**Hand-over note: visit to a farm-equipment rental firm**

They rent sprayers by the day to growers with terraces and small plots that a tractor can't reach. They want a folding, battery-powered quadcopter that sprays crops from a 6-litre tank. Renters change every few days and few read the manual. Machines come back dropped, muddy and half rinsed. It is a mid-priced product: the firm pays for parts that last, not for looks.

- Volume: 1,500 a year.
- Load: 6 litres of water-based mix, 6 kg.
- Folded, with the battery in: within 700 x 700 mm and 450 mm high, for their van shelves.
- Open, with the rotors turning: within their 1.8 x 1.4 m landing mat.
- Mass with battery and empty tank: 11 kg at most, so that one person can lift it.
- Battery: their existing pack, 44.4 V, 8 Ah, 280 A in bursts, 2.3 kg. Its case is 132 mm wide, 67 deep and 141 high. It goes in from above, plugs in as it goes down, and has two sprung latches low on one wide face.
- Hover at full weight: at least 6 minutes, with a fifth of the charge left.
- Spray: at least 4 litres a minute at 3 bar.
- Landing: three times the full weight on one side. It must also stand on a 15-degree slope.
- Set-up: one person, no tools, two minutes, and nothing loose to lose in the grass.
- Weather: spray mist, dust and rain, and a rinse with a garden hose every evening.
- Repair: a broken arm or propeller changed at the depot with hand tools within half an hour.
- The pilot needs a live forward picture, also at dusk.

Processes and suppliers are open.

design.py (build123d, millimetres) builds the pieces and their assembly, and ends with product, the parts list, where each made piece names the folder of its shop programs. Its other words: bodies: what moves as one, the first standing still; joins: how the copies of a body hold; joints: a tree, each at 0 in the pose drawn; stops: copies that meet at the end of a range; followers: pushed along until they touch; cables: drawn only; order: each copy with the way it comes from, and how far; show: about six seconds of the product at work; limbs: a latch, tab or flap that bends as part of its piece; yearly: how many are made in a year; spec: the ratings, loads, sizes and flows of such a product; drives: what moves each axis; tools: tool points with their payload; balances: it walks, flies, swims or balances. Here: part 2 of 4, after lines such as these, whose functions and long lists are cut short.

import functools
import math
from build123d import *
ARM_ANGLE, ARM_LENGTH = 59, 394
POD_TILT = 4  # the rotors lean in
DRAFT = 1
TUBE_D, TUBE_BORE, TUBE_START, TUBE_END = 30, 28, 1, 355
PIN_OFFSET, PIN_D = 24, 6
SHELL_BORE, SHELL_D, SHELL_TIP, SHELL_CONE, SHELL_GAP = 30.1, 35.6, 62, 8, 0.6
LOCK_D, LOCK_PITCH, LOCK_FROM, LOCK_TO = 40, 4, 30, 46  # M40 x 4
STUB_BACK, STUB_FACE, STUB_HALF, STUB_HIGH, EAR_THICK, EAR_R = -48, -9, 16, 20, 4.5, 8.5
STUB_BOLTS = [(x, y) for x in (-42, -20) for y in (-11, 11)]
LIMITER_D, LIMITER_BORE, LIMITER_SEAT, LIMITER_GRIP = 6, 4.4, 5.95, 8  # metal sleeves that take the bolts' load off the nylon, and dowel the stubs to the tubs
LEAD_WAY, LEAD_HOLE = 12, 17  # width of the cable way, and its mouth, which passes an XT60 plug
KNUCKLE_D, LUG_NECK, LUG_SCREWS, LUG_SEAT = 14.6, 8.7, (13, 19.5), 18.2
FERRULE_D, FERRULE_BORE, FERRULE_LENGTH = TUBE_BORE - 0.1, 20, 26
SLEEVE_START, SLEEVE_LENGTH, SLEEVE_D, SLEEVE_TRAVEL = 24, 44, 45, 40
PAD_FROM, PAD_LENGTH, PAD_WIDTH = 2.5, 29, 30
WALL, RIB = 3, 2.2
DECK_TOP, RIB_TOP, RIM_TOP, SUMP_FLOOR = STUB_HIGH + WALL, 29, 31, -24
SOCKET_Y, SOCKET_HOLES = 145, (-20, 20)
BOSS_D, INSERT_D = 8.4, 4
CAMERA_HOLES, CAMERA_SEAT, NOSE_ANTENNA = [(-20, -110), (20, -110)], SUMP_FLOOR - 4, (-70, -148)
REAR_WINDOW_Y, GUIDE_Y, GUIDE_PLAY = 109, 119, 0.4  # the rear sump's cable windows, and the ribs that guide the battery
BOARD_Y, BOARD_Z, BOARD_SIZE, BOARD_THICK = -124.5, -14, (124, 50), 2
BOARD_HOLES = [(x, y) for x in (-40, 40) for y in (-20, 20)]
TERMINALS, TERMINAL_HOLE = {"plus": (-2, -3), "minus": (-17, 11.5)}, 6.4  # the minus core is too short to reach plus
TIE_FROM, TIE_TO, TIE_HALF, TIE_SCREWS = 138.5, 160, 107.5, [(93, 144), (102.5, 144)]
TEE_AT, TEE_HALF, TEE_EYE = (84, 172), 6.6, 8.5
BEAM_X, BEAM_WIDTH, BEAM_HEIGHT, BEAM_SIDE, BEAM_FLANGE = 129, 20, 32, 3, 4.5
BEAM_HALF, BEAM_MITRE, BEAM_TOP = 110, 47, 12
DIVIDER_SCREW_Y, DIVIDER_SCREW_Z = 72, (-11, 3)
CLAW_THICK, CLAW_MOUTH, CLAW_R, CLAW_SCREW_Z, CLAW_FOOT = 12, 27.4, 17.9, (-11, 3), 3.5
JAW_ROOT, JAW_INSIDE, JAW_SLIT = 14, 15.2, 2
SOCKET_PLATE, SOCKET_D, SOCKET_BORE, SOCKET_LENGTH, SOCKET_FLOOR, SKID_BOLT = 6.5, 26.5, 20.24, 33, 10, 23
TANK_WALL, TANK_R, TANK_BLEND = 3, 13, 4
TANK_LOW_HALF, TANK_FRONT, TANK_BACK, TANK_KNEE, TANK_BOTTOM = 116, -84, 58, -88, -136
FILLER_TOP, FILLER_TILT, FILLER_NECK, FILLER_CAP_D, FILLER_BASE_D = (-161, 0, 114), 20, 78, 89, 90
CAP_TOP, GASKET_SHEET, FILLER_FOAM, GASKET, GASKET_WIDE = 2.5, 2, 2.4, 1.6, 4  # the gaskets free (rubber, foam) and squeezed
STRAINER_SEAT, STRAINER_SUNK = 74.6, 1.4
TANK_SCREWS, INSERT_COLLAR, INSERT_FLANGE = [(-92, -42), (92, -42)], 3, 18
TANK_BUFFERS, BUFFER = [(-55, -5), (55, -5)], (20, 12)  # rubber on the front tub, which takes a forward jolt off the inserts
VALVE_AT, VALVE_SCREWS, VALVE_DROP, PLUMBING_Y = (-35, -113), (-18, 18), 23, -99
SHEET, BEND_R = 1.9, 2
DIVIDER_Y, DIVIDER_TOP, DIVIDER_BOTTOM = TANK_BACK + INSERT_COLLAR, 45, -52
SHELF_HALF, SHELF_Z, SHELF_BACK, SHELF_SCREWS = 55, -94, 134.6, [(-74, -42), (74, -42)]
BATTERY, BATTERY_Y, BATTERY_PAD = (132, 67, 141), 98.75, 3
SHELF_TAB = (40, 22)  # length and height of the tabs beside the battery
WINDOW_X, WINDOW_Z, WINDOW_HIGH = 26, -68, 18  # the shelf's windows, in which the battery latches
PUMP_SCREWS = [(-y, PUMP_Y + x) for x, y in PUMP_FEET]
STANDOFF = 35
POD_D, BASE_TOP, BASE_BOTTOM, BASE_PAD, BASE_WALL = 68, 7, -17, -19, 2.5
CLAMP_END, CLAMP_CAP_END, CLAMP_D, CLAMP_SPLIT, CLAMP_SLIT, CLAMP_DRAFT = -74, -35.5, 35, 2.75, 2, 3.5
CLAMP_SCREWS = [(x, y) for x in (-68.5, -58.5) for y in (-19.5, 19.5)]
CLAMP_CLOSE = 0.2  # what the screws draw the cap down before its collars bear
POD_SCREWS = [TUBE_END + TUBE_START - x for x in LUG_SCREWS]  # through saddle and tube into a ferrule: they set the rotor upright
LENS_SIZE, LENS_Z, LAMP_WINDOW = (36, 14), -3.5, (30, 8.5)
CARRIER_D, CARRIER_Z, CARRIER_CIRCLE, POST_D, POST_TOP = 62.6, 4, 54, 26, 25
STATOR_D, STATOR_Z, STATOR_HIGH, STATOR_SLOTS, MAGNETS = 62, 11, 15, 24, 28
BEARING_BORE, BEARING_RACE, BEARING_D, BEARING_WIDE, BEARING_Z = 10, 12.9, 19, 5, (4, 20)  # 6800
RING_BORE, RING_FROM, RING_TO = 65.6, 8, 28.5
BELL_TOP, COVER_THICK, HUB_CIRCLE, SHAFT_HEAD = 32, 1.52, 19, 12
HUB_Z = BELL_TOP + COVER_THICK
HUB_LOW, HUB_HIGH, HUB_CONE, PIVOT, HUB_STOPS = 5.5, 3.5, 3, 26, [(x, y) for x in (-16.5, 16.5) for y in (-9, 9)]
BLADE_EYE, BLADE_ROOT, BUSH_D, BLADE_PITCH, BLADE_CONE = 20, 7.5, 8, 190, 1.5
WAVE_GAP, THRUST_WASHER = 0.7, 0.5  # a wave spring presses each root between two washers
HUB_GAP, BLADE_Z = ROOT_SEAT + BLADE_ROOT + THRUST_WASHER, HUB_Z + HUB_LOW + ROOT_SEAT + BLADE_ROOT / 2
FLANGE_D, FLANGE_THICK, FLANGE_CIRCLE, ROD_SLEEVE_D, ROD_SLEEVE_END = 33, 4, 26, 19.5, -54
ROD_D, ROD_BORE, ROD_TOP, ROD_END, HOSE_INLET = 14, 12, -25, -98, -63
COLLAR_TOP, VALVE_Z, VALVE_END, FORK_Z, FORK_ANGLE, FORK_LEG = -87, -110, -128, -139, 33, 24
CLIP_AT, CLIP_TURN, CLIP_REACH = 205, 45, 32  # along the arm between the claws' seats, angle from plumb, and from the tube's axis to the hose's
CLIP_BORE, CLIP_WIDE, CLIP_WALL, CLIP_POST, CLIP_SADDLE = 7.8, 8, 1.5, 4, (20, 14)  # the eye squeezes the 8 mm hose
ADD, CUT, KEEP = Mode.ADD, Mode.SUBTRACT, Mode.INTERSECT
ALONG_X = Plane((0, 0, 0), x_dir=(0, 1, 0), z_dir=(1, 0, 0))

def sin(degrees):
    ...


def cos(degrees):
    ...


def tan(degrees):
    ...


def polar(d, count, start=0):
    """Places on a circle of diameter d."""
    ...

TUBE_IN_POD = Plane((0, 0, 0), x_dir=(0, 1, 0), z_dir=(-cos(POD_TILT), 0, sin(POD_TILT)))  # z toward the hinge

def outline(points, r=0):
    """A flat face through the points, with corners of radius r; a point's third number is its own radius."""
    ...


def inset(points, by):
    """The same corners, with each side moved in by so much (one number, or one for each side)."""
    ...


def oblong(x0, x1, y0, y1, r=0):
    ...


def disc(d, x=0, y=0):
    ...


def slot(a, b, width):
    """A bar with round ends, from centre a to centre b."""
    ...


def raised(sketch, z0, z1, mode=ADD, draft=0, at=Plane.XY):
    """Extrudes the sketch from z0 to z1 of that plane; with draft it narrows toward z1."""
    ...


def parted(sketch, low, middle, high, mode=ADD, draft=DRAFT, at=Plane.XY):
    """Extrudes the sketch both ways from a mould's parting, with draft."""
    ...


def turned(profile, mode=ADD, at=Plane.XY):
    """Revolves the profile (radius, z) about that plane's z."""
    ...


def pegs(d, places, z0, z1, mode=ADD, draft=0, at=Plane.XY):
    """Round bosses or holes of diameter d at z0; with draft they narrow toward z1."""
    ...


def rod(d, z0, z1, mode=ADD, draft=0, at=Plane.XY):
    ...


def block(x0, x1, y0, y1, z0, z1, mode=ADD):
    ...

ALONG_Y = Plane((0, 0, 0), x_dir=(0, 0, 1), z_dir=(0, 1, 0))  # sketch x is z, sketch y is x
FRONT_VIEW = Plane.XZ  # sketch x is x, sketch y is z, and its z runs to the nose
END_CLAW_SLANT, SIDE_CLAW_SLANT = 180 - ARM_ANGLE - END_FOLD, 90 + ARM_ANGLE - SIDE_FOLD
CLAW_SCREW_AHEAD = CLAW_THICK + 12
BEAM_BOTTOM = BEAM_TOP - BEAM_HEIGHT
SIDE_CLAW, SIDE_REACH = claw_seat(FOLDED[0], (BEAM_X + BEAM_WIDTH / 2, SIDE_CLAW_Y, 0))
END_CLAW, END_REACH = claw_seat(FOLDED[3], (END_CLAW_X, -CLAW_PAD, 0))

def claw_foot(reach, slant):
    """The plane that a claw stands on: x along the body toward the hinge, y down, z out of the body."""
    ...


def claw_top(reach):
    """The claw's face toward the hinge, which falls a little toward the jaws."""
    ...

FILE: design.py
def claw(reach, slant):
    """A lattice bracket with a saddle for the tube, and two springy jaws whose lips snap over it."""
    foot, tip, throat, low, high = claw_foot(reach, slant), 14, 6, CLAW_SCREW_Z[0] - 5, CLAW_SCREW_Z[1] + 6
    waist, jaw = -min(reach - 8, 44), CLAW_R + 0.1
    skin = [(-reach - 1, high), (waist, high + 1, 10), (-JAW_ROOT - 5, jaw, 8), (throat, jaw, 20), (tip, jaw + 2.2, 1), (tip, -jaw - 2.2, 1), (throat, -jaw, 20), (-JAW_ROOT - 5, -jaw, 8), (waist, low, 10), (-reach - 1, low)]
    mouth = outline([(x, side * (CLAW_MOUTH / 2 + flare)) for side in (1, -1) for x, flare in ((0, 0), (throat + 0.5, 0), (tip + 2, 3))[::side]])
    with BuildPart() as pockets:
        raised(outline(inset(skin, RIB + 0.2)), 0, CLAW_THICK, draft=DRAFT)
        block(-JAW_ROOT - 3.8, 30, -30, 30, 0, 20, CUT)
        raised(oblong(-30, 30, -30, 30), -5, CLAW_FOOT + 0.5, CUT, at=foot)
        for rib in [oblong(-reach, 0, -3.5 - RIB / 2, -3.5 + RIB / 2), *[oblong(x - RIB / 2, x + RIB / 2, -30, 30) for x in range(-31, -int(reach) + 12, -14)]]:
            raised(rib, CLAW_THICK, -0.1, CUT, DRAFT)
        raised(oblong(-JAW_ROOT - 4, 30, -30, 30), CLAW_THICK, -0.1, CUT, DRAFT)
    with BuildPart() as part:
        raised(outline(skin), CLAW_THICK, 0, draft=DRAFT)
        raised(oblong(-10, 100, -30, 30), 0, 5, CUT, at=claw_top(reach))
        raised(oblong(-30, 30, -30, 30), -5, 0, CUT, at=foot)
        raised(outline([(CLAW_THICK - 2, -high + 0.2), (CLAW_SCREW_AHEAD + 5, -high + 0.6, 2), (CLAW_SCREW_AHEAD + 5, -low - 0.6, 2), (CLAW_THICK - 2, -low - 0.2)]), 0, CLAW_FOOT, at=foot)
        add([pocket for pocket in pockets.part.solids() if pocket.volume > 60], mode=CUT)
        rod(TUBE_D + 0.25, -0.1, CLAW_THICK + 0.1, CUT, 0.6)
        for side in (-1, 1):
            y = side * (JAW_INSIDE - JAW_SLIT / 2)
            raised(slot((-JAW_ROOT, y), (-2, y), JAW_SLIT), -0.1, CLAW_THICK + 0.1, CUT, 0.6)
        raised(mouth, -0.1, CLAW_THICK + 0.1, CUT, 0.6)
        middle = foot.from_local_coords((CLAW_SCREW_AHEAD, 0, CLAW_FOOT / 2))
        pegs(3.8, [(z, middle.Z) for z in CLAW_SCREW_Z], middle.X - 4, middle.X + 4, CUT, at=ALONG_X)
    return part.part


@functools.cache
def make_side_claw():
    return claw(SIDE_REACH, SIDE_CLAW_SLANT)


@functools.cache
def make_end_claw():
    return claw(END_REACH, END_CLAW_SLANT)


# Hinge: the tube lies between two threaded half shells, and the sleeve screws over both


def half_shell(start, side):
    """Half of a threaded tube with a tapered tip, on that side of y = 0."""
    root, crest = SHELL_D / 2 - 0.3, LOCK_D / 2 - 0.1
    ridge = outline([(root, -1.65), (crest, -0.3), (crest, 0.3), (root, 1.65)])
    with BuildPart() as shell:
        turned([(0, start), (SHELL_D / 2, start), (SHELL_D / 2, SHELL_TIP - SHELL_CONE), (SHELL_BORE / 2 + 1.2, SHELL_TIP), (0, SHELL_TIP)], at=ALONG_X)
        helix = Edge.make_helix(LOCK_PITCH, LOCK_PITCH * 200 / 360, crest)
        piece = Solid.sweep(Plane.XZ.location * ridge, helix, is_frenet=True)
        first = LOCK_FROM + (side < 0) * LOCK_PITCH / 2 - LOCK_PITCH * 10 / 360
        add([ALONG_X.location * Pos(0, 0, first + k * LOCK_PITCH) * Rot(0, 0, -100 + 180 * (side < 0)) * piece for k in range((LOCK_TO - LOCK_FROM) // LOCK_PITCH)])
        split(bisect_by=Plane((0, side * SHELL_GAP / 2, 0), z_dir=(0, side, 0)))
    return shell.part


PIN_HOLE, STUB_FIN, LEAD_FLOOR, LEAD_BORED = PIN_D + 0.1, STUB_FACE - 4.5, -8, 6
WAY_EDGE = [(STUB_FIN, LEAD_WAY / 2 + 0.4, 2), (STUB_BACK + 3.5, LEAD_WAY / 2 + 0.4, 3), (STUB_BACK - 1, LEAD_WAY / 2 + 3.5)]
LUG_GATE = PIN_OFFSET + KNUCKLE_D / 2 - 0.3  # a flat on the knuckle, where the casting is fed


@functools.cache
def make_hinge_stub(raw=False):
    inner, reach = STUB_HIGH - EAR_THICK, PIN_OFFSET + 4
    ear = outline([(STUB_FIN + 1, -8), (-1, -8), (-1, 12, 3), (EAR_R, PIN_OFFSET - EAR_R, EAR_R - 2), (EAR_R, PIN_OFFSET + EAR_R, EAR_R), (STUB_FACE + 3, PIN_OFFSET + EAR_R, 4), (STUB_FIN + 1, reach - 0.4)])
    plan = [(STUB_BACK, -STUB_HALF, 4), (STUB_FACE, -STUB_HALF), (STUB_FACE - (reach + STUB_HALF) * tan(0.8), reach), (STUB_FIN, reach), (STUB_FIN, STUB_HALF, 1.5), (STUB_BACK, STUB_HALF, 4)]
    with BuildPart() as stub:
        add(half_shell(STUB_FACE - 2, -1))
        rod(SHELL_BORE, STUB_FACE - 3, SHELL_TIP + 1, CUT, at=ALONG_X)
        parted(outline(plan), -STUB_HIGH, 0, STUB_HIGH, draft=0.6)
        for side in (-1, 1):
            raised(ear, side * inner, side * STUB_HIGH, draft=DRAFT)
        raised(outline([*WAY_EDGE, *[(x, -y, *r) for x, y, *r in WAY_EDGE[::-1]]]), STUB_HIGH, LEAD_FLOOR, CUT, 0.6)  # cable way, open at the back
        raised(oblong(STUB_BACK + WALL, STUB_FIN, -LEAD_WAY / 2, LEAD_WAY / 2, 2), -STUB_HIGH, LEAD_FLOOR - WALL, CUT, 0.6)
        for end in (-1, 1):
            for y in (-11, 11):
                raised(slot((-34, y), (-28, y), 4.4), end * STUB_HIGH, end * 1.5, CUT, 0.6)
                raised(slot((-13.5, math.copysign(11.4, y)), (-13.5, math.copysign(12.4, y)), 3), end * STUB_HIGH, end * 1.5, CUT, 0.6)
            pegs(LIMITER_SEAT + 2 * (STUB_HIGH - LIMITER_GRIP / 2) * tan(0.6), STUB_BOLTS, end * STUB_HIGH, end * LIMITER_GRIP / 2, CUT, 0.6)
        pegs(LIMITER_SEAT, STUB_BOLTS, -LIMITER_GRIP / 2, LIMITER_GRIP / 2, CUT)
        if not raw:
            pegs(PIN_HOLE, [(0, PIN_OFFSET)], -STUB_HIGH, STUB_HIGH, CUT)
            turned([(0, STUB_FACE + 1), (LEAD_HOLE / 2, STUB_FACE + 1), (LEAD_HOLE / 2, STUB_FACE - LEAD_BORED), (0, STUB_FACE - LEAD_BORED - LEAD_HOLE / 2 * tan(31))], CUT, ALONG_X)
    return stub.part


@functools.cache
def make_root_lug(raw=False):
    high = STUB_HIGH - EAR_THICK - 0.2
    with BuildPart() as lug:
        add(half_shell(TUBE_START, 1))
        for end in (-1, 1):
            split(bisect_by=Plane((TUBE_START, 0, 0), z_dir=(1, 0, -end * tan(1.3))))
        parted(disc(KNUCKLE_D, 0, PIN_OFFSET), -high, 0, high, draft=1.3)
        for end in (-1, 1):
            split(bisect_by=Plane((0, LUG_GATE, 0), z_dir=(0, -1, -end * tan(1.3))))
        parted(outline([(TUBE_START + 0.2, 7), (LUG_NECK, 7), (LUG_NECK, PIN_OFFSET - 6), (5.6, PIN_OFFSET + 3), (TUBE_START + 0.2, PIN_OFFSET + 3)]), -high + 0.4, 0, high - 0.4, draft=1.3)
        block(LUG_NECK - 1, LUG_SCREWS[1] + 3.6, 16, LUG_SEAT, -3, 3)
        rod(SHELL_BORE, 0, SHELL_TIP + 1, CUT, at=ALONG_X)
        for end in (-1, 1):
            pegs(PIN_D - 0.4, [(0, PIN_OFFSET)], end * high, 0, CUT, 2.5)
        if not raw:
            pegs(3.2, [(0, x) for x in LUG_SCREWS], 10, 20, CUT, at=ALONG_Y)
            pegs(PIN_HOLE, [(0, PIN_OFFSET)], -high, high, CUT)
    return lug.part


@functools.cache
def make_tube_ferrule():
    """Stiffens an end of the tube, and takes the cross screws of lug or pod; z into the tube."""
    outside = FERRULE_D / 2
    with BuildPart() as ferrule:
        turned([(FERRULE_BORE / 2, 0), (outside, 0), (outside, FERRULE_LENGTH - 0.5), (outside - 0.5, FERRULE_LENGTH), (FERRULE_BORE / 2, FERRULE_LENGTH)])
        pegs(3, [(0, x - TUBE_START) for x in LUG_SCREWS], 8, 15, CUT, at=ALONG_X)
    return ferrule.part


SLEEVE_RELIEF, SLEEVE_ROOT, SLEEVE_FLAT = (LOCK_TO - SLEEVE_START, 4), LOCK_D / 2 + 0.2, 1  # start and width of the thread's relief; radius and width of its root
SLEEVE_PHASE, SLEEVE_WAIST = (LOCK_FROM - SLEEVE_START) % LOCK_PITCH, SHELL_TIP - SHELL_CONE - SLEEVE_START


@functools.cache
def make_locking_sleeve(raw=False):
    """z along the arm from its mouth. Its cone wedges both half shells onto the tube."""
    # The thread is cut after moulding, as the moulds have no unscrewing core
    tip, (relief, wide) = SHELL_TIP - SLEEVE_START, SLEEVE_RELIEF
    bore = [(SHELL_D / 2 + 0.9, 0), (SHELL_D / 2 + 0.47, 0.6), (SHELL_D / 2 + 0.18, SLEEVE_WAIST), (SHELL_BORE / 2 + 1.2, tip), (TUBE_D / 2 + 0.25, tip + 1), (TUBE_D / 2 + 0.17, SLEEVE_LENGTH)]
    flank = lambda r: SLEEVE_FLAT / 2 + (SLEEVE_ROOT - r) * tan(30)
    groove = outline([(r, side * flank(r)) for r, side in ((SHELL_D / 2, -1), (SLEEVE_ROOT, -1), (SLEEVE_ROOT, 1), (SHELL_D / 2, 1))])
    with BuildPart() as sleeve:
        turned([*bore, (SLEEVE_D / 2 - 4.2, SLEEVE_LENGTH), (SLEEVE_D / 2 - 2.4, SLEEVE_LENGTH - 7), (SLEEVE_D / 2 - 0.5, SLEEVE_WAIST), (SLEEVE_D / 2, 0)])
        for angle in (-30, -10, 10, 30, 150, 170, 190, 210):  # grip ribs
            raised(Rot(0, 0, angle + 90) * oblong(SLEEVE_D / 2 - 3, SLEEVE_D / 2 + 0.5, -1.3, 1.3, 0.9), 0, SLEEVE_WAIST + 1, draft=0.6)
        if not raw:
            rod(2 * SLEEVE_ROOT + 0.2, relief, relief + wide, CUT)
            one_turn = Solid.sweep(Plane.XZ.location * groove, Edge.make_helix(LOCK_PITCH, LOCK_PITCH, SLEEVE_ROOT), is_frenet=True)
            for z in range(SLEEVE_PHASE - LOCK_PITCH, relief + 1, LOCK_PITCH):
                turn = one_turn if z < relief else Solid.sweep(Plane.XZ.location * groove, Edge.make_helix(LOCK_PITCH, LOCK_PITCH / 2, SLEEVE_ROOT), is_frenet=True)
                add(Pos(0, 0, z) * turn, mode=CUT)
    return sleeve.part


def pad_back(z):
    """The radius of the thumb pad's back, a film of glue off the sleeve."""
    return SLEEVE_D / 2 - 0.5 * z / SLEEVE_WAIST + 0.03


@functools.cache
def make_sleeve_pad():
    """The ribbed thumb pad; it lies on the sleeve's +x side."""
    with BuildPart() as pad:
        turned([(pad_back(PAD_FROM - 2), PAD_FROM - 2), (pad_back(PAD_FROM - 2) + 1.3, PAD_FROM - 2), (pad_back(PAD_FROM + PAD_LENGTH) + 1.3, PAD_FROM + PAD_LENGTH), (pad_back(PAD_FROM + PAD_LENGTH), PAD_FROM + PAD_LENGTH)])
        raised(outline([(-PAD_WIDTH / 2, PAD_FROM), (PAD_WIDTH / 2, PAD_FROM), (PAD_WIDTH / 2 - 1, PAD_FROM + PAD_LENGTH - 2), (1 - PAD_WIDTH / 2, PAD_FROM + PAD_LENGTH - 2)], 2), 12, 30, KEEP, at=ALONG_X)
        for y in (-6, 0, 6):
            reach = math.sqrt((SLEEVE_D / 2 + 1) ** 2 - y * y)
            raised(slot((y, PAD_FROM + 4), (y, PAD_FROM + PAD_LENGTH - 6), 1.6), reach - 0.6, reach + 0.7, at=ALONG_X)
    return pad.part


# Motor pod


def clamp_ears(z0, z1):
    for side in (-1, 1):
        raised(slot(*[(x, y) for x, y in CLAMP_SCREWS if y * side > 0], 8.4), z0, z1, draft=1.5)


CLAMP_LOW, CLAMP_HIGH = CLAMP_SPLIT - 7, CLAMP_SPLIT + CLAMP_SLIT + 4.5
CARRIER_SCREWS, FLANGE_SCREWS = polar(CARRIER_CIRCLE, 4, 45), polar(FLANGE_CIRCLE, 4, 45)
BASE_FLOOR = BASE_BOTTOM + WALL
LEAD_IN_D, LEAD_IN_Z, CARRIER_SEAT, BASE_DRAIN = 10, -3.5, -13, (-24, 0)
UNDER_TUBE = Plane((0, 0, 0), x_dir=-TUBE_IN_POD.z_dir, z_dir=(-sin(POD_TILT), 0, -cos(POD_TILT)))  # x along the arm, z down
UNDER_TUBE_HOLES = [(x - ARM_LENGTH, 0) for x in POD_SCREWS]


def lamp_window(start, mode):
    half, high = (LAMP_WINDOW[0] - LAMP_WINDOW[1]) / 2, LAMP_WINDOW[1] + 2 * (start - POD_D / 2 + 3) * tan(3)
    raised(slot((-half, LENS_Z), (half, LENS_Z), high), start, 26.5, mode, 3, ALONG_X)


@functools.cache
def make_motor_base(raw=False):
    """A cup for the speed controller, with the lower half of the tube clamp and cooling ribs."""
    with BuildPart() as saddle:
        rod(CLAMP_D, 28, 80, at=TUBE_IN_POD)
        raised(oblong(CLAMP_END, 0, -30, 30), CLAMP_SPLIT, -30, KEEP, CLAMP_DRAFT)
    with BuildPart() as base:
        turned([(0, BASE_BOTTOM), (POD_D / 2 - (CLAMP_SPLIT - BASE_BOTTOM) * tan(1.2), BASE_BOTTOM, 1.5), (POD_D / 2, CLAMP_SPLIT), (POD_D / 2 - 0.15, BASE_TOP), (0, BASE_TOP)])
        add(saddle.part)
        clamp_ears(CLAMP_SPLIT, CLAMP_LOW)
        raised(slot(*UNDER_TUBE_HOLES, 7), TUBE_D / 2 + 0.5, LUG_SEAT, draft=8, at=UNDER_TUBE)  # seat of the cross screws
        rod(FLANGE_D, BASE_BOTTOM + 1, BASE_PAD, draft=3)
        for x in range(-46, -17, 4):
            half = min(math.sqrt(max((POD_D / 2 - 3) ** 2 - (x - 1) ** 2, 0)), 14.5) or 4
            raised(oblong(x - 0.9, x + 0.9, -half, half, 0.7), BASE_BOTTOM + (1 if x > -33 else 4), BASE_PAD if x > -33 else BASE_BOTTOM - 0.5, draft=2)
        rod(POD_D - 2 * BASE_WALL, BASE_TOP, BASE_FLOOR, CUT, 1.8)
        for angle in range(45, 360, 90):
            boss = outline([(CARRIER_CIRCLE / 2 - 4.7, -4.7, 4.6), (POD_D / 2 - 1.5, -4.7), (POD_D / 2 - 1.5, 4.7), (CARRIER_CIRCLE / 2 - 4.7, 4.7, 4.6)])
            raised(Rot(0, 0, angle) * boss, BASE_FLOOR - 1, CARRIER_Z, draft=2)
        pegs(6.4, CARRIER_SCREWS, BASE_PAD - 0.5, CARRIER_SEAT, CUT, 2)
        with BuildPart(mode=CUT):
            rod(TUBE_D + 0.04, 30, 90, at=TUBE_IN_POD)
            raised(oblong(-90, -POD_D / 2 - 0.3, -30, 30), BASE_TOP + 14, -20, KEEP, 1.5)
        lamp_window(60, CUT)
        if not raw:
            pegs(3.4, CARRIER_SCREWS, CARRIER_Z + 1, CARRIER_SEAT - 1, CUT)
            pegs(3, FLANGE_SCREWS, BASE_PAD - 1, BASE_FLOOR + 1, CUT)
            pegs(3, CLAMP_SCREWS, CLAMP_SPLIT + 1, CLAMP_LOW - 1, CUT)
            pegs(3.1, UNDER_TUBE_HOLES, TUBE_D / 2 - 1, LUG_SEAT + 1, CUT, at=UNDER_TUBE)
            pegs(LEAD_IN_D, [(0, LEAD_IN_Z)], -POD_D / 2 - 3, -POD_D / 2 + 5, CUT, at=ALONG_X)  # for the leads
            pegs(2, [BASE_DRAIN], BASE_PAD, BASE_FLOOR + 1, CUT)
    return base.part


@functools.cache
def make_clamp_cap():
    bottom = CLAMP_SPLIT + CLAMP_SLIT
    with BuildPart() as cap:
        rod(CLAMP_D, 28, 80, at=TUBE_IN_POD)
        raised(oblong(CLAMP_END, CLAMP_CAP_END, -30, 30), bottom, 30, KEEP, CLAMP_DRAFT)
        clamp_ears(bottom, CLAMP_HIGH)
        pegs(6.6, CLAMP_SCREWS, bottom, CLAMP_SPLIT + CLAMP_CLOSE, draft=3)  # collars, which keep the ears from bending in
        rod(TUBE_D + 0.04, 30, 90, CUT, at=TUBE_IN_POD)
        pegs(3.6, CLAMP_SCREWS, CLAMP_SPLIT, CLAMP_HIGH, CUT, 1.5)
        pegs(6.2, CLAMP_SCREWS, 30, CLAMP_HIGH, CUT, 1)
    return cap.part


def lens_back(z):
    """The radius of the lens's back, a film of glue off the pod."""
    return POD_D / 2 - (CLAMP_SPLIT - z) * tan(1.2) + 0.03


@functools.cache
def make_lamp_lens():
    face = lambda size, less=0: slot((-(size[0] - size[1]) / 2, LENS_Z), ((size[0] - size[1]) / 2, LENS_Z), size[1] - less)
    with BuildPart() as plug:
        turned([(POD_D / 2 - 1.6, -15), (POD_D / 2 + 1, -15), (POD_D / 2 + 1, 5), (POD_D / 2 - 1.6, 5)])
        raised(face(LAMP_WINDOW, 0.2), 20, 40, KEEP, at=ALONG_X)
    with BuildPart() as lens:
        turned([(lens_back(-15), -15), (POD_D / 2 + 2, -15), (POD_D / 2 + 2, 5), (lens_back(5), 5)])
        raised(face(LENS_SIZE), 26, 40, KEEP, 0.6, ALONG_X)
        add(plug.part)
        for angle in range(-24, 25, 4):  # prisms
            x, y = (POD_D / 2 + 1.7) * cos(angle), (POD_D / 2 + 1.7) * sin(angle)
            raised(Pos(x, y) * Rot(0, 0, angle) * outline([(0, 0), (0.5, -1.1), (0.5, 1.1)]), -15, 5, CUT)
    return lens.part


PHASE_HOLES, PHASE_HOLE = [(x, 21) for x in (-8, 0, 8)], 5
CARRIER_PROFILE = [(CARRIER_D / 2, CARRIER_Z), (CARRIER_D / 2, BASE_TOP), (POST_D / 2 + 1.5, BASE_TOP), (POST_D / 2 + 1.5, STATOR_Z), (POST_D / 2 - 0.02, STATOR_Z), (POST_D / 2 - 0.02, POST_TOP - 0.5), (POST_D / 2 - 0.52, POST_TOP)]
BEARING_SEAT, CARRIER_WAIST, SPRING_SEAT = BEARING_D + 0.02, BEARING_D - 3, BEARING_Z[1] - WAVE_GAP


@functools.cache
def make_stator_carrier():
    """The base's lid, with the post that carries the stator outside and both bearings inside: the lower takes the thrust, the upper slides on a wave spring."""
    seat, low, high = BEARING_SEAT / 2, BEARING_Z[0] + BEARING_WIDE, SPRING_SEAT
    with BuildPart() as carrier:
        turned([*CARRIER_PROFILE, (seat + 0.4, POST_TOP), (seat, POST_TOP - 0.4), (seat, high), (CARRIER_WAIST / 2, high), (CARRIER_WAIST / 2, low), (seat, low), (seat, CARRIER_Z + 0.4), (seat + 0.4, CARRIER_Z)])
        pegs(3, CARRIER_SCREWS, CARRIER_Z, BASE_TOP, CUT)
        pegs(PHASE_HOLE, PHASE_HOLES, CARRIER_Z, BASE_TOP, CUT)
    return carrier.part


BELL_HUB, BELL_SPIGOT, BELL_PARTING, BELL_STOCK = POST_TOP + 1.8, RING_TO - 2, RING_TO + 0.8, 0.4
HUB_SCREWS = polar(HUB_CIRCLE, 4, 45)


@functools.cache
def make_motor_bell(raw=False):
    """A spoked wheel: its rim carries the magnet ring, and its spokes stand proud of the rim as a fan."""
    # The propeller's seat is faced square to the bore. The bell is balanced with its ring to G 6.3, and blades are paired within 0.05 g
    stock, rim_top, spigot = BELL_STOCK * raw, BELL_PARTING + 0.5, RING_BORE / 2 - 0.02
    with BuildPart() as bell:
        turned([(30.55, BELL_SPIGOT), (spigot + stock * 0.8, BELL_SPIGOT), (spigot + stock, RING_TO - stock), (POD_D / 2 - 0.03, RING_TO - stock), (POD_D / 2, BELL_PARTING), (POD_D / 2 - 0.03, rim_top), (30.43, rim_top), (30.4, BELL_PARTING)])
        turned([(0, POST_TOP - stock), (6.2 - stock / 10, POST_TOP - stock), (6.3, BELL_HUB), (13.55, BELL_HUB), (13.7, BELL_PARTING), (13.6, BELL_TOP + stock), (0, BELL_TOP + stock)])
        for angle in range(0, 360, 45):
            raised(Rot(0, 0, angle + 22.5) * oblong(12, POD_D / 2 - 0.6, -1.8, 1.8, 1), BELL_PARTING, BELL_TOP + stock, draft=2)
        rod(BEARING_BORE - 0.8 * raw, POST_TOP - 1, BELL_PARTING if raw else BELL_TOP, CUT, 3 * raw)
        if not raw:
            rod(BEARING_BORE + 0.8, BELL_TOP, BELL_TOP - 0.5, CUT, 45)
            pegs(3, HUB_SCREWS, POST_TOP, BELL_TOP + 1, CUT)
    return bell.part


@functools.cache
def make_bell_cover():
    with BuildPart() as cover:
        rod(POD_D, 0, COVER_THICK)
        rod(SHAFT_HEAD + 0.2, 0, COVER_THICK, CUT)
        pegs(3.4, HUB_SCREWS, 0, COVER_THICK, CUT)
    return cover.part


SHAFT_END, SHAFT_TOP, SHAFT_TAP = BEARING_Z[0] + 0.2, HUB_Z + 2, 9
SHAFT_RUN, SHAFT_GRIP, SHAFT_PILOT = BEARING_BORE - 0.005, BEARING_BORE + 0.03, SHAFT_HEAD - 0.04
SPACER_BORE, SPACER_D, SPACER_LENGTH = BEARING_BORE + 0.1, 12.6, BEARING_Z[1] - BEARING_Z[0] - BEARING_WIDE


@functools.cache
def make_motor_shaft():
    """Pressed into the bell up to its head, which also centres the propeller."""
    run, grip, head = SHAFT_RUN / 2, SHAFT_GRIP / 2, SHAFT_PILOT / 2
    with BuildPart() as shaft:
        turned([(0, SHAFT_END), (run - 0.4, SHAFT_END), (run, SHAFT_END + 0.4), (run, POST_TOP), (grip, POST_TOP), (grip, BELL_TOP), (head, BELL_TOP), (head, SHAFT_TOP - 0.5), (head - 0.5, SHAFT_TOP), (0, SHAFT_TOP)])
        turned([(0, 0), (2, 0), (2, SHAFT_TAP), (1.65, SHAFT_TAP), (1.65, SHAFT_TAP + 2.1), (0, SHAFT_TAP + 2.7)], CUT, Plane.XY.offset(SHAFT_END))
    return shaft.part


@functools.cache
def make_bearing_spacer():
    with BuildPart() as spacer:
        rod(SPACER_D, 0, SPACER_LENGTH)
        rod(SPACER_BORE, 0, SPACER_LENGTH, CUT)
    return spacer.part


# Propeller hub: x through both pivots

PIVOTS = [(-PIVOT, 0), (PIVOT, 0)]
HUB_PLAN = [(-PIVOT - 9.5, -7, 6.5), (-19, -13, 6), (19, -13, 6), (PIVOT + 9.5, -7, 6.5), (PIVOT + 9.5, 7, 6.5), (19, 13, 6), (-19, 13, 6), (-PIVOT - 9.5, 7, 6.5)]
HUB_TOP_PLAN = [*HUB_PLAN[:2], (-13, -13, 2.5), (-9, -8.5, 5), (9, -8.5, 5), (13, -13, 2.5), *HUB_PLAN[2:6], (13, 13, 2.5), (9, 8.5, 5), (-9, 8.5, 5), (-13, 13, 2.5), *HUB_PLAN[6:]]
HUB_EYES, CONE_D, BUSH_BORE = [(-5, 0), (5, 0)], 17, 4.2


@functools.cache
def make_hub_plate():
    with BuildPart() as plate:
        raised(outline(HUB_PLAN), 0, HUB_LOW)
        rod(SHAFT_HEAD, 0, HUB_LOW, CUT)
        pegs(3.2, HUB_SCREWS, 0, HUB_LOW, CUT)
        pegs(4, PIVOTS, 0, HUB_LOW, CUT)
        pegs(3.98, HUB_STOPS, 0, HUB_LOW, CUT)
    return plate.part


@functools.cache
def make_hub_cap():
    top = HUB_HIGH + HUB_CONE
    with BuildPart() as cap:
        raised(outline(HUB_TOP_PLAN), 0, HUB_HIGH)
        pegs(CONE_D, PIVOTS, HUB_HIGH, top, draft=45)
        pegs(4.2, PIVOTS, 0, top, CUT)
        pegs(9, PIVOTS, top, top - 2.5, CUT, 45)
        pegs(4.1, HUB_STOPS, 0, top, CUT)
        pegs(4.5, HUB_EYES, 0, top, CUT)
    return cap.part


@functools.cache
def make_blade_bush():
    with BuildPart() as bush:
        rod(BUSH_D, 0, HUB_GAP)
        rod(BUSH_BORE, 0, HUB_GAP, CUT)
    return bush.part


@functools.cache
def make_rod_mount():
    """The flange under the motor, with the socket for the nozzle rod; z as in the pod."""
    under = BASE_PAD - FLANGE_THICK
    with BuildPart() as mount:
        turned([(0, BASE_PAD), (FLANGE_D / 2, BASE_PAD), (FLANGE_D / 2 - 0.1, under, 1), (ROD_SLEEVE_D / 2, under), (ROD_SLEEVE_D / 2 - 0.5, ROD_SLEEVE_END), (ROD_D / 2 + 0.3, ROD_SLEEVE_END), (ROD_D / 2 + 0.03, ROD_TOP), (ROD_BORE / 2 - 1, ROD_TOP), (ROD_BORE / 2 - 1.05, under + 0.5), (0, under + 0.5)])
        pegs(3.3, FLANGE_SCREWS, BASE_PAD, under, CUT)
    return mount.part


# Sheet metal


def bent(line, r=BEND_R):
    """The section of a sheet that lies to the left of that line of outer corners."""
    ways = [(Vector(b) - Vector(a)).normalized() for a, b in zip(line, line[1:])]
    lefts = [Vector(-way.Y, way.X) * SHEET for way in ways]
    one, other = [line[0]], [tuple(Vector(line[0]) + lefts[0])[:2]]
    for point, a, b, p, q in zip(line[1:], ways, ways[1:], lefts, lefts[1:]):
        left_turn = a.cross(b).Z > 0
        one.append((*point, r + SHEET * left_turn))
        other.append((*tuple(Vector(point) + p + q)[:2], r + SHEET * (not left_turn)))
    return outline([*one, line[-1], tuple(Vector(line[-1]) + lefts[-1])[:2], *other[::-1]])


BAY_WIDE = BEAM_X - BEAM_WIDTH / 2
DIVIDER_EAR = (DIVIDER_SCREW_Y + 5.5, BEAM_BOTTOM + 3, BEAM_TOP - 3)  # end, bottom and top of the flanges
DIVIDER_PLAN = [(-110, DIVIDER_EAR[1]), (-104, DIVIDER_BOTTOM, 6), (104, DIVIDER_BOTTOM, 6), (110, DIVIDER_EAR[1]), (130, DIVIDER_EAR[1]), (130, DIVIDER_EAR[2]), (110, DIVIDER_EAR[2]), (96, DIVIDER_TOP, 6), (-96, DIVIDER_TOP, 6), (-110, DIVIDER_EAR[2]), (-130, DIVIDER_EAR[2]), (-130, DIVIDER_EAR[1])]
DIVIDER_SLOTS = [((x - 16, z), (x + 16, z), 12) for x in (-58, 0, 58) for z in (-16, 6, 28)]


@functools.cache
def make_divider():
    with BuildPart() as divider:
        raised(bent([(-BAY_WIDE, DIVIDER_EAR[0]), (-BAY_WIDE, DIVIDER_Y), (BAY_WIDE, DIVIDER_Y), (BAY_WIDE, DIVIDER_EAR[0])]), DIVIDER_BOTTOM, DIVIDER_TOP)
        raised(outline(DIVIDER_PLAN), -50, -90, KEEP, at=FRONT_VIEW)
        for a, b, width in DIVIDER_SLOTS:
            raised(slot(a, b, width), -50, -70, CUT, at=FRONT_VIEW)
        pegs(4.5, TANK_SCREWS + SHELF_SCREWS, -50, -70, CUT, at=FRONT_VIEW)
        pegs(3.4, [(DIVIDER_SCREW_Y, z) for z in DIVIDER_SCREW_Z], -130, 130, CUT, at=ALONG_X)
    return divider.part


SHELF_LINE = [(DIVIDER_Y + SHEET, SHELF_SCREWS[0][1] + 8), (DIVIDER_Y + SHEET, SHELF_Z), (SHELF_BACK, SHELF_Z), (SHELF_BACK, SUMP_FLOOR - SHEET), (SOCKET_Y + 7, SUMP_FLOOR - SHEET)]
SHELF_EAR = (SHELF_SCREWS[1][0] + 8, SHELF_SCREWS[0][1] - 8)  # half width and bottom of its ears
TAB_HALF = BATTERY[0] / 2 + GUIDE_PLAY + SHEET
TAB_LINE = [(-TAB_HALF, SHELF_Z + SHELF_TAB[1]), (-TAB_HALF, SHELF_Z), (TAB_HALF, SHELF_Z), (TAB_HALF, SHELF_Z + SHELF_TAB[1])]
SHELF_WINDOWS = [((x - 12, WINDOW_Z), (x + 12, WINDOW_Z), WINDOW_HIGH) for x in (-WINDOW_X, WINDOW_X)]


@functools.cache
def make_battery_shelf():
    with BuildPart() as shelf:
        raised(bent(SHELF_LINE), -SHELF_HALF, SHELF_HALF, at=ALONG_X)
        block(-SHELF_EAR[0], SHELF_EAR[0], SHELF_LINE[0][0], SHELF_LINE[0][0] + SHEET, SHELF_EAR[1], SHELF_LINE[0][1])
        raised(bent(TAB_LINE), -BATTERY_Y - SHELF_TAB[0] / 2, -BATTERY_Y + SHELF_TAB[0] / 2, at=FRONT_VIEW)
        pegs(4.5, SHELF_SCREWS, -50, -70, CUT, at=FRONT_VIEW)
        for a, b, width in SHELF_WINDOWS:
            raised(slot(a, b, width), -50, -140, CUT, at=FRONT_VIEW)
        pegs(3.4, PUMP_SCREWS, SHELF_Z - 1, SHELF_Z + 3, CUT)
        pegs(3.8, [(x, SOCKET_Y) for x in SOCKET_HOLES], SUMP_FLOOR - 3, SUMP_FLOOR + 1, CUT)
    return shelf.part


TIE_Z, TEE_SCREW = -STUB_HIGH - SOCKET_PLATE - SHEET, (TEE_AT[0] - TEE_EYE, TEE_AT[1] - TEE_EYE)
TEE_Z = TIE_Z - TEE_HALF
TIE_END = [(TIE_HALF, TIE_FROM, 3), (TIE_HALF, 148.5, 3), (90, TIE_TO, 4), (TEE_SCREW[0] + 4, TEE_SCREW[1] + 5, 4), (TEE_SCREW[0] - 4, TEE_SCREW[1] + 5, 4), (60, TIE_TO, 6)]
TIE_PLAN = [*TIE_END, *[(-x, y, r) for x, y, r in TIE_END[::-1]]]
TIE_HOLES = [(d, side * x, y) for side in (-1, 1) for d, x, y in (*[(4.3, *place) for place in TIE_SCREWS], (3.4, *TEE_SCREW), (12, NOSE_ANTENNA[0], -NOSE_ANTENNA[1]), (7.5, SOCKET_HOLES[1], SOCKET_Y))]


@functools.cache
def make_cross_tie():
    """The rear one. It takes the pull under a tub when the rotors lift the arms, and carries a tee."""
    with BuildPart() as tie:
        raised(outline(TIE_PLAN), 0, SHEET)
        for d, x, y in TIE_HOLES:
            pegs(d, [(x, y)], 0, SHEET, CUT)
    return tie.part


PAD_PLAN = (SHELF_HALF - 2, 30)


@functools.cache
def make_battery_pad():
    with BuildPart() as pad:
        raised(oblong(-PAD_PLAN[0], PAD_PLAN[0], -PAD_PLAN[1], PAD_PLAN[1], 4), 0, BATTERY_PAD)
        pegs(8, [(x, y - BATTERY_Y) for x, y in PUMP_SCREWS], 0, BATTERY_PAD, CUT)
    return pad.part


CAMERA_AT, CAMERA_HALF, CAMERA_WIDE = (0, CAMERA_HOLES[0][1], -74), 33, 9


@functools.cache
def make_camera_bracket():
    outer = CAMERA_HALF + SHEET
    with BuildPart() as bracket:
        raised(bent([(outer, CAMERA_AT[2] - 8), (outer, CAMERA_SEAT), (-outer, CAMERA_SEAT), (-outer, CAMERA_AT[2] - 8)]), -CAMERA_AT[1] - CAMERA_WIDE, -CAMERA_AT[1] + CAMERA_WIDE, at=FRONT_VIEW)
        pegs(3.4, CAMERA_HOLES, CAMERA_SEAT - 3, CAMERA_SEAT + 1, CUT)
        pegs(3.4, [CAMERA_AT[1:]], -40, 40, CUT, at=ALONG_X)
    return bracket.part


TRAY_PLAN = [(-45, -25, 4), (45, -25, 4), (45, 25, 4), (-45, 25, 4)]


@functools.cache
def make_avionics_tray():
    with BuildPart() as tray:
        raised(outline(TRAY_PLAN), 0, SHEET)
        pegs(3.4, BOARD_HOLES, 0, SHEET, CUT)
    return tray.part

@functools.cache
def make_distribution_board():
    with BuildPart() as board:
        raised(oblong(-BOARD_SIZE[0] / 2, BOARD_SIZE[0] / 2, -BOARD_SIZE[1] / 2, BOARD_SIZE[1] / 2, 3), 0, BOARD_THICK)
        pegs(3.2, BOARD_HOLES, 0, BOARD_THICK, CUT)
        pegs(TERMINAL_HOLE, TERMINALS.values(), 0, BOARD_THICK, CUT)
    return board.part


# Standard parts

HEADS = {3: (5.5, 2.5), 4: (7, 3)}  # ISO 4762: head, key
BUTTONS = {3: (5.7, 1.65, 2), 4: (7.6, 2.2, 2.5), 5: (9.5, 2.75, 3)}  # ISO 7380: head, its height, key
NUTS = {3: (5.5, 4), 4: (7, 5), 5: (8, 6.2)}  # ISO 10511: across flats, height
WASHER = (4.3, 9, 0.8)  # ISO 7089 M4
NYLON_WASHER, SPRING_WASHER = (3.2, 7, 0.5), (5.3, 10, 0.5)  # M3; DIN 137 M5, pressed flat
CORD, CORD_GROOVE = 1.5, (2, 1.15)  # O-rings, and width and depth of their grooves


def hexagon(across_flats, z0, z1, mode=ADD):
    raised(outline(polar(across_flats / cos(30), 6)), z0, z1, mode)


def shank(d, length):
    """The profile of a screw from its tip up to the head."""
    return [(0, -length), (d * 0.385, -length), (d / 2, d * 0.12 - length)]


@functools.cache
def make_cap_screw(d, length):
    head, key = HEADS[d]
    with BuildPart() as screw:
        turned([*shank(d, length), (d / 2, 0), (head / 2, 0), (head / 2, d * 0.9), (head * 0.455, d), (0, d)])
        hexagon(key, d * 0.45, d, CUT)
    return screw.part


@functools.cache
def make_button_screw(d, length):
    head, high, key = BUTTONS[d]
    with BuildPart() as screw:
        turned([*shank(d, length), (d / 2, 0), (head / 2, 0), (head / 2, high * 0.15), (head * 0.42, high * 0.65, head * 0.2), (head * 0.23, high), (0, high)])
        hexagon(key, high * 0.3, high, CUT)
    return screw.part


@functools.cache
def make_blade_screw():  # ISO 10642 M4 x 20
    with BuildPart() as screw:
        turned([*shank(4, 20), (2, -2.48), (4.48, 0), (0, 0)])
        hexagon(2.5, -1.8, 0, CUT)
    return screw.part


@functools.cache
def make_lock_nut(d):
    flats, high = NUTS[d]
    with BuildPart() as nut:
        hexagon(flats, 0, high * 0.76)
        rod(flats * 0.94, high * 0.76, high, draft=20)
        rod(d, 0, high, CUT)
    return nut.part


@functools.cache
def make_thin_nut(d, flats, high):
    with BuildPart() as nut:
        hexagon(flats, 0, high)
        rod(d, 0, high, CUT)
    return nut.part


@functools.cache
def make_ring(bore, outside, high):
    """A washer, a spacer or one ring of a bearing, standing on z = 0."""
    with BuildPart() as ring:
        rod(outside, 0, high)
        rod(bore, 0, high, CUT)
    return ring.part


@functools.cache
def make_wave_washer(bore, outside):
    section = lambda angle: Rot(0, 0, angle) * Plane.XZ.location * Pos(0, WAVE_GAP * (1 - cos(3 * angle)) / 2) * oblong(bore / 2, outside / 2, 0, 0.2)
    with BuildPart() as washer:
        for start in (0, 120, 240):
            loft([section(start + angle) for angle in range(0, 121, 15)])
    return washer.part


@functools.cache
def make_o_ring(bore):
    with BuildPart() as ring:
        Torus((bore + CORD) / 2, CORD / 2)
    return ring.part


@functools.cache
def make_insert():  # M3 x 4, heat-set
    with BuildPart() as insert:
        rod(INSERT_D, 0, -4)
        rod(3, 0, -4, CUT)
    return insert.part


@functools.cache
def make_tank_insert():  # M4, with a closed end and a flange, whose face is welded to the wall
    with BuildPart() as insert:
        rod(6, 0, -8)
        rod(INSERT_FLANGE, 0, INSERT_COLLAR)
        rod(4, INSERT_COLLAR, -6.5, CUT)
    return insert.part


@functools.cache
def make_stop_pin():  # ISO 2338 4 x 16
    with BuildPart() as pin:
        turned([(0, 0), (1.8, 0), (2, 0.6), (2, 15.4), (1.8, 16), (0, 16)])
    return pin.part


@functools.cache
def make_tank_buffer():
    with BuildPart() as buffer:
        turned([(0, 0), (BUFFER[0] / 2, 0), (BUFFER[0] / 2 - 2, BUFFER[1], 3), (0, BUFFER[1])])
    return buffer.part


PIN_THREAD = 9.5


@functools.cache
def make_hinge_pin():  # ISO 7379 shoulder screw, 6 x 40, M5
    length = 2 * STUB_HIGH
    with BuildPart() as pin:
        turned([*shank(5, length + PIN_THREAD), (2.5, -length), (PIN_D / 2 - 0.3, -length), (PIN_D / 2 - 0.01, 0.3 - length), (PIN_D / 2 - 0.01, 0), (5, 0), (5, 4), (4.5, 4.5), (0, 4.5)])
        hexagon(3, 2, 4.5, CUT)
    return pin.part


STANDOFF_STUD = 6


@functools.cache
def make_standoff():
    with BuildPart() as standoff:
        hexagon(5.5, 0, STANDOFF)
        rod(3, 0, -STANDOFF_STUD)
        rod(3, STANDOFF, STANDOFF - 8, CUT)
    return standoff.part


# Bought parts of an arm and its drive


@functools.cache
def make_arm_tube():
    with BuildPart() as tube:
        rod(TUBE_D, TUBE_START, TUBE_END, at=ALONG_X)
        rod(TUBE_BORE, TUBE_START, TUBE_END, CUT, at=ALONG_X)
        pegs(3.2, [(0, x) for x in LUG_SCREWS], 10, 20, CUT, at=ALONG_Y)
        pegs(3.1, [(x, 0) for x in POD_SCREWS], -10, -20, CUT)  # drilled in the same jig
    return tube.part


@functools.cache
def make_stator():
    top, tooth = STATOR_Z + STATOR_HIGH, 360 / STATOR_SLOTS
    with BuildPart() as stator:
        rod(STATOR_D, STATOR_Z, top)
        for k in range(STATOR_SLOTS):
            turn = Rot(0, 0, k * tooth)
            raised(turn * Rot(0, 0, tooth / 2) * oblong(STATOR_D / 2 - 2.5, STATOR_D / 2 + 1, -0.8, 0.8), STATOR_Z, top, CUT)
            raised(turn * outline([(18, -2.1), (28.4, -3.4), (28.4, 3.4), (18, 2.1)]), STATOR_Z - 2.2, top + 2.2)  # coil
        rod(POST_D, STATOR_Z, top, CUT)
    return stator.part


@functools.cache
def make_magnet_ring():
    inside = STATOR_D / 2 + 0.3
    with BuildPart() as ring:
        rod(POD_D, RING_FROM, RING_TO)
        rod(RING_BORE, RING_FROM, RING_TO, CUT)
        for k in range(MAGNETS):
            raised(Rot(0, 0, k * 360 / MAGNETS) * oblong(inside, RING_BORE / 2 + 0.2, -2.9, 2.9), STATOR_Z, STATOR_Z + STATOR_HIGH)
    return ring.part


ESC_D, ESC_FLAT, ESC_HIGH, PHASE_PLUGS = 44, 19, 7, -14


@functools.cache
def make_speed_controller():
    top = BASE_FLOOR + ESC_HIGH
    with BuildPart() as controller:
        rod(ESC_D, BASE_FLOOR, top)
        block(ESC_FLAT, 30, -30, 30, BASE_FLOOR, top, CUT)
        pegs(7, [(14, -9), (14, 9)], top, top + 9)  # capacitors
        block(-19, -13, -9, 9, top, top + 5)  # terminals
        block(-11, 11, PHASE_PLUGS - 5, PHASE_PLUGS, top, top + 4.5)  # bullet sockets, across the cup from the phase leads' holes: the motor lifts 35 before they are pulled
    return controller.part


@functools.cache
def make_lamp():
    with BuildPart() as lamp:
        block(ESC_FLAT, ESC_FLAT + 1.6, -11, 11, BASE_FLOOR + 1, LENS_Z + 4)
        raised(slot((-8.5, LENS_Z), (8.5, LENS_Z), 10), 27.5, ESC_FLAT + 1.6, draft=12, at=ALONG_X)  # reflector
        pegs(6.6, [(y, LENS_Z) for y in (-8, 0, 8)], 27.5, ESC_FLAT + 2.5, CUT, 18, ALONG_X)
    return lamp.part


# Nozzles: z as in the pod


@functools.cache
def make_nozzle_rod():
    with BuildPart() as tube:
        rod(ROD_D, ROD_TOP, ROD_END)
        rod(ROD_BORE, ROD_TOP, ROD_END, CUT)
        raised(slot((0, HOSE_INLET + 4), (0, HOSE_INLET - 8), 7), 0, -ROD_D, CUT, at=ALONG_X)
    return tube.part


KNOB_SEAT, SPIGOT_TOP, COLLAR_SCREW, COLLAR_EAR = 13, COLLAR_TOP + 3, (-11.5, COLLAR_TOP - 3.5), 4


@functools.cache
def make_nozzle_body():
    """A slit collar for the rod, a push-in port for the 6 mm hose, and the anti-drip valve's side chamber."""
    with BuildPart() as body:
        turned([(0, COLLAR_TOP), (8.6, COLLAR_TOP), (8.6, ROD_END - 2), (7.2, ROD_END - 3), (7.2, VALVE_END), (0, VALVE_END)])
        block(COLLAR_SCREW[0] - 3.5, -7, -COLLAR_EAR, COLLAR_EAR, COLLAR_TOP - 7, COLLAR_TOP)
        pegs(15, [(0, VALVE_Z)], -8, KNOB_SEAT, at=ALONG_X)
        rod(ROD_D, COLLAR_TOP, ROD_END, CUT)
        block(-16, -6, -0.5, 0.5, ROD_END + 1, COLLAR_TOP, CUT)
        pegs(3.2, [COLLAR_SCREW[::-1]], 0, COLLAR_EAR, CUT, at=ALONG_Y)
        pegs(3, [COLLAR_SCREW[::-1]], 0, -COLLAR_EAR, CUT, at=ALONG_Y)
        push_fit(6, ROD_END - 2, SPIGOT_TOP)
        rod(3, SPIGOT_TOP, VALVE_END, CUT)
    return body.part


@functools.cache
def make_valve_knob():
    """z out of the valve's chamber."""
    with BuildPart() as knob:
        turned([(7.5, -4), (10.4, -4), (10.4, 5), (7.6, 7), (4.6, 16, 1.5), (1.6, 16), (1.6, 13), (0, 13), (0, 0), (7.5, 0)])
        for angle in range(45, 360, 90):
            raised(Rot(0, 0, angle) * oblong(9, 13, -2.6, 2.6, 1.2), -4, 5, draft=6)
    return knob.part


FORK_LEGS = [Pos(0, 0, FORK_Z) * Rot(180 + side * FORK_ANGLE, 0, 0) for side in (-1, 1)]


@functools.cache
def make_nozzle_fork():
    with BuildPart() as fork:
        turned([(0, VALVE_END + 7), (11, VALVE_END + 7), (11, VALVE_END + 4.5), (10, VALVE_END + 4.5), (10, FORK_Z + 4), (6.5, FORK_Z - 1), (0, FORK_Z - 1)])
        raised(oblong(-1.3, 1.3, -13.5, 13.5, 1), VALVE_END + 4, FORK_Z + 3)  # wings
        for leg in FORK_LEGS:
            rod(11, 0, FORK_LEG, at=Plane(leg))
        rod(14.4, VALVE_END + 7, VALVE_END, CUT)
        rod(4, VALVE_END, FORK_Z - 1, CUT)
        for leg in FORK_LEGS:
            rod(3.6, -1, FORK_LEG, CUT, at=Plane(leg))
    return fork.part


@functools.cache
def make_nozzle_cap():
    """A quarter-turn cap; z out of the fork's leg, from its end."""
    with BuildPart() as cap:
        turned([(5.5, -5), (10.2, -5), (10.2, -2.5), (9.4, -2.5), (9.2, 5, 1), (4, 5), (4, 2), (5.5, 2)])
        for side in (-1, 1):
            raised(oblong(*sorted((side * 8.5, side * 12.5)), -1.2, 1.2, 0.8), -3.5, 4.5)
    return cap.part


@functools.cache
def make_nozzle_tip():
    with BuildPart() as tip:
        turned([(1.5, 0), (5.5, 0), (5.5, 2), (4, 2), (4, 8.5, 0.8), (0.5, 8.5), (0.5, 6), (1.5, 5)])
        raised(outline([(0, 7), (1, 9), (-1, 9)]), -5, 5, CUT, at=ALONG_X)  # the fan's slit
    return tip.part


# Plumbing


def push_fit(d, z0, z1, at=Plane.XY):
    """A push-in port for a hose of diameter d, its release collar at z1."""
    way, body = math.copysign(1, z1 - z0), d / 2 + 2.6
    turned([(0, z0), (body - 1, z0), (body, z0 + way * 2), (body, z1 - way * 3), (body - 1.2, z1 - way * 3), (body - 1.2, z1 - way * 1.2), (body - 0.3, z1 - way * 1.2), (body - 0.3, z1), (0, z1)], at=at)


REDUCER_HALF, TEE_ARM, VALVE_HALF, METER_HALF, FILTER_HALF = 16, 20, 26, 19, 30
FILTER_STEM, PORT_DEPTH = 36, 14  # the filter's stem, from its middle, and how deep a push-fit port takes it


@functools.cache
def make_reducer():
    """x from the 8 mm hose to the 6 mm one."""
    with BuildPart() as reducer:
        push_fit(8, 0, -REDUCER_HALF, ALONG_X)
        push_fit(6, 0, REDUCER_HALF, ALONG_X)
        rod(4, -REDUCER_HALF, REDUCER_HALF, CUT, at=ALONG_X)
    return reducer.part


@functools.cache
def make_hose_clip():
    """Grips the hose, so that its slack stays at the hinge and out of the rotor; z along the tube's axis, x toward the hose."""
    long, wide = CLIP_SADDLE
    with BuildPart() as clip:
        rod(SHELL_BORE + 2 * CLIP_WALL, -long / 2, long / 2)
        block(0, CLIP_REACH, -wide / 2, wide / 2, -long / 2, long / 2, KEEP)
        block(TUBE_D / 2, CLIP_REACH, -CLIP_POST / 2, CLIP_POST / 2, -CLIP_WIDE / 2, CLIP_WIDE / 2)
        pegs(CLIP_BORE + 2 * CLIP_WALL, [(CLIP_REACH, 0)], -CLIP_WIDE / 2, CLIP_WIDE / 2)
        pegs(CLIP_BORE, [(CLIP_REACH, 0)], -CLIP_WIDE / 2, CLIP_WIDE / 2, CUT)
        rod(SHELL_BORE, -long / 2, long / 2, CUT)
    return clip.part


@functools.cache
def make_tee():
    with BuildPart() as tee:
        rod(10, -6, 6, at=ALONG_X)
        rod(9.6, 0, -6)
        for at, side in ((ALONG_X, -1), (ALONG_X, 1), (Plane.XY, -1)):
            push_fit(8, side * 5.5, side * TEE_ARM, at)
        raised(slot((-TEE_EYE, -TEE_EYE), (-3, -3), 6.4), -TEE_HALF, TEE_HALF, at=FRONT_VIEW)
        pegs(3.3, [(-TEE_EYE, -TEE_EYE)], -TEE_HALF, TEE_HALF, CUT, at=FRONT_VIEW)
        rod(6, -TEE_ARM, TEE_ARM, CUT, at=ALONG_X)
        rod(5.6, 0, -TEE_ARM, CUT)
    return tee.part


VALVE_FOOT = 2


@functools.cache
def make_spray_valve():
    """Origin on its bore; its foot stands on the tank's front."""
    wall = TANK_FRONT - INSERT_COLLAR - PLUMBING_Y
    with BuildPart() as valve:
        for side in (-1, 1):
            push_fit(8, side * 10, side * VALVE_HALF, ALONG_X)
        raised(oblong(-11, 11, -9, 9, 3), -8, 8)
        raised(oblong(-12.5, 12.5, -11, wall - 1, 4), 6, VALVE_DROP + 4)  # coil
        raised(slot(*[(x, VALVE_DROP) for x in VALVE_SCREWS], 10), -wall, VALVE_FOOT - wall, at=FRONT_VIEW)
        pegs(4.3, [(x, VALVE_DROP) for x in VALVE_SCREWS], -wall, VALVE_FOOT - wall, CUT, at=FRONT_VIEW)
        rod(5, -VALVE_HALF, VALVE_HALF, CUT, at=ALONG_X)
        rod(8, VALVE_HALF - PORT_DEPTH, VALVE_HALF, CUT, at=ALONG_X)
    return valve.part


@functools.cache
def make_flow_meter():
    with BuildPart() as meter:
        for side in (-1, 1):
            push_fit(8, side * 5, side * METER_HALF, ALONG_X)
        rod(17, -7, 10)
        pegs(6, polar(21, 2, 90), -10, 12)
        raised(oblong(-7, 7, -6, 6, 2), 10, 14)
        rod(5, -METER_HALF, METER_HALF, CUT, at=ALONG_X)
    return meter.part


@functools.cache
def make_line_filter():
    """A push-fit port for the hose, and a stem that plugs into the valve's."""
    with BuildPart() as body:
        turned([(0, -16), (12.5, -15, 2), (12.5, 13, 3), (4, 16), (0, 16)], at=ALONG_X)
        push_fit(8, 13, FILTER_HALF, ALONG_X)
        rod(8, -15, -FILTER_STEM, at=ALONG_X)
        rod(5, -FILTER_STEM, FILTER_HALF, CUT, at=ALONG_X)
    return body.part


ELBOW_DROP, ELBOW_REACH, ELBOW_STUD, ELBOW_END = 13, 26, 10, 29
COCK_STUD, COCK_PLUG, COCK_Z, COCK_END = 8, 11, 10, 28


@functools.cache
def make_outlet_elbow():
    """z out of the outlet cap, and x along the 12 mm suction hose; a G1/4 stud, and a G1/4 port for the drain cock."""
    with BuildPart() as elbow:
        rod(13.16, 0, -ELBOW_STUD)
        hexagon(19, 0, 4)
        add(make_ring(13.16, 13 + 2 * CORD_GROOVE[0], CORD_GROOVE[1]), mode=CUT)
        rod(17.4, 4, ELBOW_END)
        at = ALONG_X.shift_origin((0, 0, ELBOW_DROP))
        rod(13, 0, 10, at=at)
        push_fit(12, 9, ELBOW_REACH, at)
        rod(9, -ELBOW_STUD, ELBOW_END, CUT)
        rod(13.16, ELBOW_END - COCK_STUD - 1, ELBOW_END, CUT)
        rod(8.6, 0, ELBOW_REACH, CUT, at=at)
    return elbow.part


@functools.cache
def make_drain_cock():
    """z along the flow, from its shoulder; its G1/4 stud has a sealing coat."""
    with BuildPart() as cock:
        rod(13.16, 0, -COCK_STUD)
        hexagon(18, 0, 2 * COCK_Z)
        rod(10, 2 * COCK_Z, COCK_END)
        pegs(COCK_PLUG + 0.06, [(COCK_Z, 0)], -7, 10, CUT, at=ALONG_Y)
        rod(6, -COCK_STUD, COCK_END, CUT)
    return cock.part


@functools.cache
def make_drain_lever():
    """The cock's plug with its lever, shut; origin on the plug's axis."""
    with BuildPart() as lever:
        rod(COCK_PLUG, -6.9, 9.1, at=ALONG_Y)
        raised(slot((0, 0), (0, -16), COCK_PLUG + 2), 9.1, 14, at=ALONG_Y)
        rod(6, -6, 6, CUT, at=ALONG_X)
    return lever.part


@functools.cache
def make_outlet_strainer():
    """A slotted nut for the elbow's stud."""
    with BuildPart() as strainer:
        turned([(6.58, 0), (11, 0), (11, 3), (9, 3), (8.6, 18), (0, 18), (0, 16.5), (6.58, 16.5)])
        for angle in (0, 60, 120):
            raised(Rot(0, 0, angle) * oblong(-12, 12, -1, 1), 9, 16, CUT)
    return strainer.part


STRAINER_RIM = 1


@functools.cache
def make_filler_strainer():
    """Its rim stands on the neck's seat, and four tongues under the rim snap into the neck's groove."""
    rim = FILLER_NECK / 2 - TANK_WALL - 0.6
    with BuildPart() as tongue:
        turned([(rim - 1, -1), (rim, -1), (rim, -6.6), (rim + 1.2, -7.8), (rim + 1.2, -8.1), (rim - 0.2, -10.5), (rim - 1, -10.5)])
        block(0, 40, -5, 5, -12, 0, KEEP)
    with BuildPart() as basket:
        turned([(STRAINER_SEAT / 2 - 0.3, STRAINER_RIM), (STRAINER_SEAT / 2 - 0.3, 0), (rim + 0.2, 0), (rim + 0.2, -1.5), (rim - 2, -1.5), (rim - 2, -7), (rim - 7, -44), (0, -44), (0, -43), (rim - 7.9, -43), (rim - 2.9, -6.5), (rim - 2.9, STRAINER_RIM)])
        add([Rot(0, 0, angle) * tongue.part for angle in range(0, 360, 90)])
        for y in range(-21, 22, 6):
            block(-16, 16, y - 0.6, y + 0.6, -45, -42, CUT)
    return basket.part


SENSOR_STUD, SENSOR_DEPTH, VENT_STUD = 7, 232, 6


@functools.cache
def make_level_sensor():
    """z = 0 on top of its cap."""
    with BuildPart() as sensor:
        turned([(0, SENSOR_STUD), (4, SENSOR_STUD), (4, -CAP_TOP), (8, -CAP_TOP), (8, -CAP_TOP - 3), (4, -CAP_TOP - 3), (4, 28 - SENSOR_DEPTH), (12, 28 - SENSOR_DEPTH, 3), (12, 4 - SENSOR_DEPTH, 3), (4, 4 - SENSOR_DEPTH), (4, -SENSOR_DEPTH), (0, -SENSOR_DEPTH)])
        add(Pos(0, 0, -CAP_TOP - CORD_GROOVE[1]) * make_ring(8, 8 + 2 * CORD_GROOVE[0], CORD_GROOVE[1]), mode=CUT)
    return sensor.part
